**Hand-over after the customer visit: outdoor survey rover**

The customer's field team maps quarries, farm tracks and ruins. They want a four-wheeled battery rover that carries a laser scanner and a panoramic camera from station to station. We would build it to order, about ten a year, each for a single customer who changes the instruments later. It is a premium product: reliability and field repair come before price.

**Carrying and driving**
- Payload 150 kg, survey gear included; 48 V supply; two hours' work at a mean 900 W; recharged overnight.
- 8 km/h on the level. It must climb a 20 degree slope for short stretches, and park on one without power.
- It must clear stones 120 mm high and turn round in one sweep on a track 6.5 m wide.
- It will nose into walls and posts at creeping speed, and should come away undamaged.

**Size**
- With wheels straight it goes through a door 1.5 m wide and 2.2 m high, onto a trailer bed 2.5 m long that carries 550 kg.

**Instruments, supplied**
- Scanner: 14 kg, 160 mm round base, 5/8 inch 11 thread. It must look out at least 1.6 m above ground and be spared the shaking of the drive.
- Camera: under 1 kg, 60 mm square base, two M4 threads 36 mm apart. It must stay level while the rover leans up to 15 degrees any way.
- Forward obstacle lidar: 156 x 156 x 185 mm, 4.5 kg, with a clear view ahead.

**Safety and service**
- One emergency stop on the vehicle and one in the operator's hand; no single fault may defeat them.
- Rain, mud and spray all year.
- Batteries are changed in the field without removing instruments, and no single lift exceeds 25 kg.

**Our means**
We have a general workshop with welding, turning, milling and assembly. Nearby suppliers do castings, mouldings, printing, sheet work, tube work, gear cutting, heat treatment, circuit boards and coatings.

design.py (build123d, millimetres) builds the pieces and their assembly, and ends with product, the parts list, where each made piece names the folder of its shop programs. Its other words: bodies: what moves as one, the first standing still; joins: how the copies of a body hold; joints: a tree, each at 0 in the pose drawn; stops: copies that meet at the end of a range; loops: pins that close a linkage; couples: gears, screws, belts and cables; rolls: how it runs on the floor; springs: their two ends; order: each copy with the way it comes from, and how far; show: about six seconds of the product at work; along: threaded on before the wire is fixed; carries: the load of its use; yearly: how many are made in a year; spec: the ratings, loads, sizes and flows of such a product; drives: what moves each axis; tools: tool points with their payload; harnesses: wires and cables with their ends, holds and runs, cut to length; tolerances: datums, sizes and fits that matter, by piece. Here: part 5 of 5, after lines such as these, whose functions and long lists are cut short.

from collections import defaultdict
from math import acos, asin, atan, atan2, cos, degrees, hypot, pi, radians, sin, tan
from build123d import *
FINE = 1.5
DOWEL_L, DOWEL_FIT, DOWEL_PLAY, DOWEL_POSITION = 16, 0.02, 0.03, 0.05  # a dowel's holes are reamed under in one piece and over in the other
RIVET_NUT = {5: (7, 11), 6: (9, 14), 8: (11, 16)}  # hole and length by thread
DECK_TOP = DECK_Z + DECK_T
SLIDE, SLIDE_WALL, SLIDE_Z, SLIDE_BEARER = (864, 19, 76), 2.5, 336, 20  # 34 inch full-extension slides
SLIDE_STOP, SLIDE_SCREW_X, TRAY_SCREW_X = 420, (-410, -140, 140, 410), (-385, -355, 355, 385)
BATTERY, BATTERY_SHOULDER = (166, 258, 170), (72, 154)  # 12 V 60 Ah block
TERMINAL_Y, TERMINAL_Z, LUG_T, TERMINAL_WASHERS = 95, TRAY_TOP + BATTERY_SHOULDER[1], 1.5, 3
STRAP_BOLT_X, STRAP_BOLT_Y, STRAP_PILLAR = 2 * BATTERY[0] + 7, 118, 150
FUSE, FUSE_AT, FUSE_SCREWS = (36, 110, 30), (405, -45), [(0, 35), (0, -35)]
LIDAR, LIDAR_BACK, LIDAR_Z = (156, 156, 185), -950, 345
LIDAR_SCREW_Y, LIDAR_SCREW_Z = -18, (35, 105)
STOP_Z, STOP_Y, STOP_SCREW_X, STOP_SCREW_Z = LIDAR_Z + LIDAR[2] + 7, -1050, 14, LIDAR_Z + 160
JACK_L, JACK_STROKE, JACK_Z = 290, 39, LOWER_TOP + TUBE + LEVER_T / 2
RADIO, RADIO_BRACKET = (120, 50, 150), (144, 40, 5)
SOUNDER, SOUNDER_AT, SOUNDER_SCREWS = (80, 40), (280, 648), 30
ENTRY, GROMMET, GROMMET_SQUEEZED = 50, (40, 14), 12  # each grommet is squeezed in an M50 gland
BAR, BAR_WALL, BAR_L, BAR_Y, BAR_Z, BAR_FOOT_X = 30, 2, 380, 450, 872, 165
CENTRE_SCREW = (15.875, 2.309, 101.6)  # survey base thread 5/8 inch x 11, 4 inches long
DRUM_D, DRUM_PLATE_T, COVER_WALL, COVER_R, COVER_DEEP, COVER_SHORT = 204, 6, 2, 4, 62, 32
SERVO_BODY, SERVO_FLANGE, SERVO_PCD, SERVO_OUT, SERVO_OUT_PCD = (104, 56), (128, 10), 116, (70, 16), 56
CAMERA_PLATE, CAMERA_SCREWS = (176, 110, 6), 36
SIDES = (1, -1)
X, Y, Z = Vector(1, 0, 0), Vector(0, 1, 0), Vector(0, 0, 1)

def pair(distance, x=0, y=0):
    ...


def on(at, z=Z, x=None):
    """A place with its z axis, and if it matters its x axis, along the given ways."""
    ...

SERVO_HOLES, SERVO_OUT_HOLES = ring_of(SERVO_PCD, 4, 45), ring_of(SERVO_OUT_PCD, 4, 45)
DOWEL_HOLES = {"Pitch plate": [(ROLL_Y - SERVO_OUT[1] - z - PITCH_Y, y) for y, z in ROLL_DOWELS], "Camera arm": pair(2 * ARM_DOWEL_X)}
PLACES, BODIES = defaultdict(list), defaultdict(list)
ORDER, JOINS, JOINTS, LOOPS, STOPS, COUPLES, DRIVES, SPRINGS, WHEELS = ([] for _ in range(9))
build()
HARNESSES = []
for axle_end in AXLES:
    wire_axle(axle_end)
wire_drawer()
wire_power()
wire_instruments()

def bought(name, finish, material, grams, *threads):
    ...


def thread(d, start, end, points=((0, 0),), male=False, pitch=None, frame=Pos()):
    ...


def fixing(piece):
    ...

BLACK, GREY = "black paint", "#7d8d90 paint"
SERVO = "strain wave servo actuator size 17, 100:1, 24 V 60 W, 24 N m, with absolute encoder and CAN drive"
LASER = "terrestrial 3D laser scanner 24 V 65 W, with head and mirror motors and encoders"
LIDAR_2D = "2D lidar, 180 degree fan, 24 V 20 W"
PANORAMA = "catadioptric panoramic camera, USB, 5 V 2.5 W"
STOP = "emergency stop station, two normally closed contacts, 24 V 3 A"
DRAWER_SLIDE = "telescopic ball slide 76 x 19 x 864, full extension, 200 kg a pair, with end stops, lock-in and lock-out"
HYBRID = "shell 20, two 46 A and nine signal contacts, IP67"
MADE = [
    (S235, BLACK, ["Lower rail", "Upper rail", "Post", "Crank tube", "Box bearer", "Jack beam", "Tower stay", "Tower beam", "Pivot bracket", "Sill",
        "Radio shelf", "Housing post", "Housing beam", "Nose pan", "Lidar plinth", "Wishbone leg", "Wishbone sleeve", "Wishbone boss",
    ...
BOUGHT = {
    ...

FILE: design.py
    "Clevis pin": bought("grooved clevis pin 10 x 30", "zinc steel", "steel", 23),
    "E-clip": {"bought": "DIN6799 8"},
    "Battery": bought("sealed lead-acid battery 12 V 60 Ah", "dark grey plastic", "ABS", 20500,
                      thread(6, BATTERY_SHOULDER[1], BATTERY_SHOULDER[1] - 14, [(0, s * TERMINAL_Y) for s in SIDES])),
    "Terminal bolt": bought("terminal bolt M6 x 16 with captive spring and flat washers", "stainless steel", "stainless steel", 7,
                            thread(6, 0, TERMINAL_WASHERS - 16, male=True)),
    "Terminal boot": bought("push-on insulating terminal boot", "black rubber", "rubber EPDM", 7),
    "Battery socket": bought("SB175 two-pole battery connector, 175 A", "blue plastic", "PC", 150),
    "Slide outer member": bought(DRAWER_SLIDE, "zinc steel", "steel", 1450),
    "Slide middle member": bought(DRAWER_SLIDE, "zinc steel", "steel", 1400),
    "Slide inner member": bought(DRAWER_SLIDE, "zinc steel", "steel", 1200,
                                 thread(6, 0, 8, [(x, 0) for x in TRAY_SCREW_X], frame=on((0, SLIDE[1] / 2, 0), -Y))),
    "Battery isolator": bought("battery isolator switch 48 V 250 A", "red plastic", "PA6-GF30", 250, thread(25, 0, 20, male=True, pitch=FINE)),
    "Computer": bought("fanless vehicle computer 24 V 45 W with CAN, serial, four USB, Ethernet, an 802.3af PoE port and isolated 24 V inputs and outputs",
                       "dark grey paint", "aluminium", 2200, fixing("Computer")),
    "Converter": bought("isolated DC/DC converter 48 V to 24 V 400 W with fused input and outputs", "aluminium", "aluminium", 1000, fixing("Converter")),
    "Terminal strip": bought("covered terminal strip 24 V with branch fuses of 2, 3, 3, 3, 4, 5 and 7.5 A",
                             "grey plastic", "PA6-GF30", 300, fixing("Terminal strip")),
    "Safety relay": bought("two-channel safety relay 24 V 3 W with test pulses, feedback loop, monitored reset, four 8 A contacts and a signal contact",
                           "yellow plastic", "PC", 320, fixing("Safety relay")),
    "Main fuse": bought("fuse 150 A 80 V in its covered holder", "black plastic", "PA6-GF30", 150, thread(4, 0, 9, FUSE_SCREWS)),
    "Auxiliary fuses": bought("covered fuse block 58 V with three 200 A through studs, a 25 A and a 15 A fuse bolted to two of them",
                              "black plastic", "PA6-GF30", 260, fixing("Auxiliary fuses")),
    "Contactor": bought("sealed DC contactor 48 V 250 A with mirror contact, coil 24 V 7 W with Zener suppressor, and switched precharge",
                        "black plastic", "PA6-GF30", 450, fixing("Contactor")),
    "Distribution block": bought("covered power distribution block 48 V 150 A with two 70 A fuses",
                                 "grey plastic", "PA6-GF30", 400, fixing("Distribution block")),
    "Wheel drive": bought("four-quadrant DC motor drive 48 V, 25 A, 50 A peak, with adjustable current limit and I2t foldback",
                          "black paint", "aluminium", 450, fixing("Wheel drive")),
    "Jack drive": bought("four-quadrant DC motor drive 48 V, 10 A, 20 A peak", "black paint", "aluminium", 250, fixing("Jack drive")),
    "Axle fuse block": bought("fuse block 48 V with 40 A, 40 A and 15 A fuses and a return bar", "grey plastic", "PA6-GF30", 180, fixing("Axle fuse block")),
    "Satellite receiver": bought("satellite positioning receiver, USB, 5 V 2.5 W", "#7e8c98 paint", "aluminium", 900, fixing("Satellite receiver")),
    "Scanner supply": bought("scanner supply and Ethernet box 24 V 100 W", "white plastic", "ASA", 500, fixing("Scanner supply")),
    "Radio stop receiver": bought("radio emergency stop receiver 24 V 2 W with two safety contacts, in a set with its hand transmitter", "yellow plastic", "ASA", 150, fixing("Radio stop receiver")),
    "Radio": bought("outdoor wireless bridge, powered over Ethernet to 802.3af, 6 W", "white plastic", "ASA", 400, thread(4, 0, 9, pair(RADIO[0] / 2))),
    "Satellite antenna": bought("satellite antenna with ground plane", "white plastic", "ASA", 800, fixing("Satellite antenna")),
    "Radio aerial": bought("2.4 GHz stub aerial", "white plastic", "ASA", 90, fixing("Radio aerial")),
    "Compass": bought("compass and inertial sensor, USB, 5 V 0.4 W", "aluminium", "aluminium", 55, thread(4, 0, 9, pair(CAMERA_SCREWS))),
    "Bar foot": bought("insulating stand-off with M10 stud", "yellow plastic", "PA6-GF30", 150,
                       thread(6, 0, 14), thread(10, 58, BAR_Z - DECK_TOP + 30, male=True)),
    "Bar cap": bought("end cap for 30 mm square tube", "white plastic", "ASA", 12),
    "Bin": bought("storage bin 370 x 240 x 160", "#3565d0 plastic", "PP", 750),
    "Lidar": bought(LIDAR_2D, "#5fb4e4 paint", "aluminium", 4200, thread(6, 0, 12, pair(2 * STOP_SCREW_X, 0, STOP_SCREW_Z - LIDAR_Z), frame=on((0, 0, 0), -Y)),
                    *[thread(6, 0, -12, [(z, 0) for z in LIDAR_SCREW_Z], frame=on((s * LIDAR[0] / 2, LIDAR_SCREW_Y, 0), X * s, Z)) for s in SIDES]),
    "Lidar window": bought(LIDAR_2D, "black plastic", "PC", 300),
    "Stop button box": bought(STOP, "yellow plastic", "PC", 110, thread(4, 0, 9, pair(2 * STOP_SCREW_X))),
    "Emergency stop button": bought(STOP, "red plastic", "PC", 25),
    "Motor socket": bought("round hybrid panel socket, " + HYBRID, "nickel", "brass", 80,
                           thread(25, 0, -16, male=True, pitch=FINE), thread(30, 12, 26, male=True, pitch=FINE)),
    "Motor plug": bought("round hybrid plug, " + HYBRID, "nickel", "brass", 140, thread(30, 0, 14, pitch=FINE)),
    "Gland M12": {"bought": "GLAND M12", "finish": "nickel"},
    "Gland M16": {"bought": "GLAND M16", "finish": "nickel"},
    "Blanking plug": bought("blanking plug M12", "grey plastic", "PA6", 2, thread(12, 0, -8, male=True, pitch=FINE)),
    "Gland nut M12": bought("gland locknut M12 x 1.5", "nickel", "brass", 3, thread(12, 0, 4, pitch=FINE)),
    "Gland nut M16": bought("gland locknut M16 x 1.5", "nickel", "brass", 4, thread(16, 0, 4, pitch=FINE)),
    "Gland nut M25": bought("gland locknut M25 x 1.5", "nickel", "brass", 9, thread(25, 0, 4, pitch=FINE)),
    "Gland nut M50": bought("gland locknut M50 x 1.5", "#d5d6cc plastic", "PA6", 7, thread(ENTRY, 0, 5, pitch=FINE)),
    "Entry gland": bought("cable entry gland M50 with face seal, IP66", "#d5d6cc plastic", "PA6", 25,
                          thread(ENTRY, 0, -12, male=True, pitch=FINE), thread(ENTRY, 3, GROMMET_SQUEEZED, male=True, pitch=FINE)),
    "Entry cap": bought("pressure nut M50 x 1.5", "#d5d6cc plastic", "PA6", 12, thread(ENTRY, 4, GROMMET_SQUEEZED, pitch=FINE)),
    "Hooded vent": bought("hooded vent M50 with filter mat and face seal, IP55", "grey plastic", "PA6", 45, thread(ENTRY, 0, -12, male=True, pitch=FINE)),
    "Right deck grommet": bought("slit sealing insert 40 for cables of 3 x 4 and 6 mm", "black rubber", "rubber EPDM", 18),
    "Left deck grommet": bought("slit sealing insert 40 for cables of 2.8 and 3 x 5.5 mm", "black rubber", "rubber EPDM", 18),
    "Wall grommet": bought("slit sealing insert 40 for cables of 5.5 and 3 x 8.5 mm", "black rubber", "rubber EPDM", 18),
    "Cable clip 4.5": bought("P-clip 4.5 mm", "black plastic", "PA6", 1),
    "Cable clip 8.5": bought("P-clip 8.5 mm", "black plastic", "PA6", 1),
    "Charge socket": bought("capped charging socket 48 V 30 A, IP67", "black plastic", "PA6-GF30", 60, thread(25, 0, -20, male=True, pitch=FINE)),
    "Reset button": bought("push button 25 mm, normally open, 24 V 2 A, IP67", "blue plastic", "PA6-GF30", 30, thread(25, 0, -30, male=True, pitch=FINE)),
    "Warning sounder": bought("warning sounder 24 V 3 W, IP67", "grey plastic", "ASA", 200, thread(4, 0, 9, pair(SOUNDER_SCREWS))),
    "Door pull": bought("snap-in flush pull 110 x 30", "black plastic", "PA6", 20),
    "Bumper plug": bought("ribbed plug for 50 mm tube", "black plastic", "HDPE", 15),
    "Scanner base": bought(LASER, "aluminium", "aluminium", 1800, thread(CENTRE_SCREW[0], 0, 18, pitch=CENTRE_SCREW[1])),
    "Scanner head": bought(LASER, "#dfe3e1 paint", "aluminium", 11800),
    "Scanner mirror": bought(LASER, BLACK, "aluminium", 380),
    "Scanner display": bought(LASER, "#77725c plastic", "PC", 20),
    "Centre screw": bought("hexagon screw 5/8-11 UNC x 4 inch, nylon patch", "stainless steel", "stainless steel", 180,
                           thread(CENTRE_SCREW[0], -50, -CENTRE_SCREW[2], male=True, pitch=CENTRE_SCREW[1])),
    "Levelling actuator": bought(SERVO, BLACK, "aluminium", 1900),
    "Levelling actuator output": bought(SERVO, "steel", "steel", 600, thread(5, SERVO_OUT[1], SERVO_OUT[1] - 12, SERVO_OUT_HOLES)),
    "Buffer pin": bought("rubber-sleeved stop pin 16 x 28, M8, thread lock", "black rubber", "steel", 25, thread(8, 0, -DRUM_PLATE_T, male=True)),
    "Panoramic camera": bought(PANORAMA, BLACK, "aluminium", 450, thread(4, 0, 9, pair(CAMERA_SCREWS))),
    "Camera window": bought(PANORAMA, "clear", "glass", 100),
    "Camera mirror": bought(PANORAMA, "chrome", "aluminium", 120),
    "Magnet base": bought("pot magnet 25 with target stand, 150 N", BLACK, "magnet", 70),
    "Thin nut M10": {"bought": "ISO4035 M10"},
    "Thin nut M12": {"bought": "ISO4035 M12"},
    "Left-hand thin nut M12": bought("thin nut M12, left-hand", "zinc steel", "steel", 8, thread(12, 0, 6)),
    "Thin nut M24x1.5": {"bought": "ISO4035 M24x1.5"},
    "Rivet nut M5": bought("flush rivet nut M5", "zinc steel", "steel", 2, thread(5, -3, -RIVET_NUT[5][1])),
    "Rivet nut M6": bought("flush rivet nut M6", "zinc steel", "steel", 4, thread(6, -3, -RIVET_NUT[6][1])),
    "Rivet nut M8": bought("flush rivet nut M8", "zinc steel", "steel", 6, thread(8, -3, -RIVET_NUT[8][1])),
    "Hex pillar 30": bought("hexagon spacer M4 x 30, male and female", "nickel", "brass", 10, thread(4, 0, -6, male=True), thread(4, 30, 20)),
    "Hex pillar 60": bought("hexagon spacer M4 x 60, male and female", "nickel", "brass", 20, thread(4, 0, -6, male=True), thread(4, 60, 50)),
    "Strap pillar": bought("hexagon spacer M6 x 150, female", "zinc steel", "steel", 93, thread(6, 0, 20), thread(6, STRAP_PILLAR, STRAP_PILLAR - 20)),
    "Clinch stud M6": {"bought": "STUD M6x15"},
    "Washer M8": {"bought": "ISO7089 M8"},
    "Washer M10": {"bought": "ISO7089 M10"},
    "Washer M16": {"bought": "ISO7089 M16"},
    "Large washer M6": bought("large washer M6 to ISO 7093", "zinc steel", "steel", 3),
    "Large washer M10": bought("large washer M10 to ISO 7093", "zinc steel", "steel", 12),
    "Clinch nut M4": {"bought": "CLINCH M4"},
    "Standoff": {"bought": "STANDOFF M3x10"},
    "Dowel 4x16": {"bought": "ISO2338 4x16"},
    "Dowel 5x16": {"bought": "ISO2338 5x16"},
    "Bolt M6x16": {"bought": "ISO4017 M6x16"},
    "Bolt M6x20": {"bought": "ISO4017 M6x20"},
    "Bolt M6x30, nylon patch": {"bought": "ISO4017 M6x30"},
    "Bolt M6x40": {"bought": "ISO4017 M6x40"},
    "Bolt M8x25": {"bought": "ISO4017 M8x25"},
    "Bolt M8x40, thread lock": {"bought": "ISO4017 M8x40"},
    "Bolt M8x60": {"bought": "ISO4017 M8x60"},
    "Bolt M10x35, nylon patch": {"bought": "ISO4017 M10x35"},
    "Bolt M10x60": {"bought": "ISO4017 M10x60"},
    "Bolt M12x65": {"bought": "ISO4017 M12x65"},
    "Button screw M4x8, nylon patch": {"bought": "ISO7380 M4x8"},
    "Button screw M4x10, nylon patch": {"bought": "ISO7380 M4x10"},
    "Button screw M4x12, nylon patch": {"bought": "ISO7380 M4x12"},
    "Button screw M5x16, nylon patch": {"bought": "ISO7380 M5x16"},
    "Button screw M5x20, thread lock": {"bought": "ISO7380 M5x20"},
    "Button screw M6x10, nylon patch": {"bought": "ISO7380 M6x10"},
    "Button screw M6x12, nylon patch": {"bought": "ISO7380 M6x12"},
    "Button screw M6x16, nylon patch": {"bought": "ISO7380 M6x16"},
    "Lashing eye M8x20, nylon patch": bought("forged collared eye bolt M8 x 20, nylon patch, 900 N at 45 degrees", "stainless steel", "stainless steel", 55,
                                             thread(8, 0, -20, male=True)),
    "Cap screw M3x6, nylon patch": {"bought": "ISO4762 M3x6"},
    "Cap screw M5x16, thread lock": {"bought": "ISO4762 M5x16"},
    "Cap screw M6x16, nylon patch": {"bought": "ISO4762 M6x16"},
    "Cap screw M6x20, thread lock": {"bought": "ISO4762 M6x20"},
    "Cap screw M8x16, thread lock": {"bought": "ISO4762 M8x16"},
    "Cap screw M8x20, thread lock": {"bought": "ISO4762 M8x20"},
    "Cap screw M8x30, thread lock": {"bought": "ISO4762 M8x30"},
    "Lock nut M6": {"bought": "ISO7040 M6"},
    "Lock nut M8": {"bought": "ISO7040 M8"},
    "Lock nut M10": {"bought": "ISO7040 M10"},
    "Lock nut M12": {"bought": "ISO7040 M12"},
}

product = {
    "name": "Four-wheeled outdoor survey rover",
    "yearly": 10,
    "pieces": {name: {"folder": name.lower().replace(" ", "_"), "material": material, "finish": finish} for material, finish, names in MADE for name in names} | BOUGHT,
    "bodies": dict(BODIES),
    "joins": JOINS,
    "joints": JOINTS,
    "loops": LOOPS,
    "stops": STOPS,
    "couples": COUPLES,
    "drives": DRIVES,
    "springs": SPRINGS,
    "rolls": {"along": [0, -1, 0], "wheels": WHEELS},
    # The platform's whole rating; the survey gear, drawn here as well, uses 52 kg of it
    "tools": [{"on": "Deck-1", "at": [0, 0, DECK_TOP], "payload_kg": 150}],
    "carries": [{"on": ["Deck-1"], "newtons": 1500}],
    "tolerances": {piece: {"datums": [[0, 0, 0]], "features": [{"at": [*p, DRUM_PLATE_T / 2], "position": DOWEL_POSITION} for p in points]}
                   for piece, points in DOWEL_HOLES.items()},
    "harnesses": HARNESSES,
    "order": ORDER,
    "show": [{"move": {"roll": 700, "front steering": JACK_STROKE, "rear steering": -JACK_STROKE, "levelling roll": 15}, "seconds": 1.5},
             {"move": {"roll": 1400, "front steering": -20, "rear steering": -20, "levelling roll": -12, "levelling pitch": 15}, "seconds": 1.7},
             {"move": {"roll": 1800, "front steering": 0, "rear steering": 0, "levelling roll": 0, "levelling pitch": 0}, "seconds": 1},
             {"move": {"scanner head": 90, "scanner mirror": 3600}, "seconds": 3, "steady": True}],
    # The vehicle's 350 kg, and an estimate of 52 kg for frame, levelling unit and scanner; watts is the mean draw.
    "spec": {"grams": 402000, "volts": 48, "watts": 900, "run_hours": 2, "use": "vehicle, outdoor"},
}
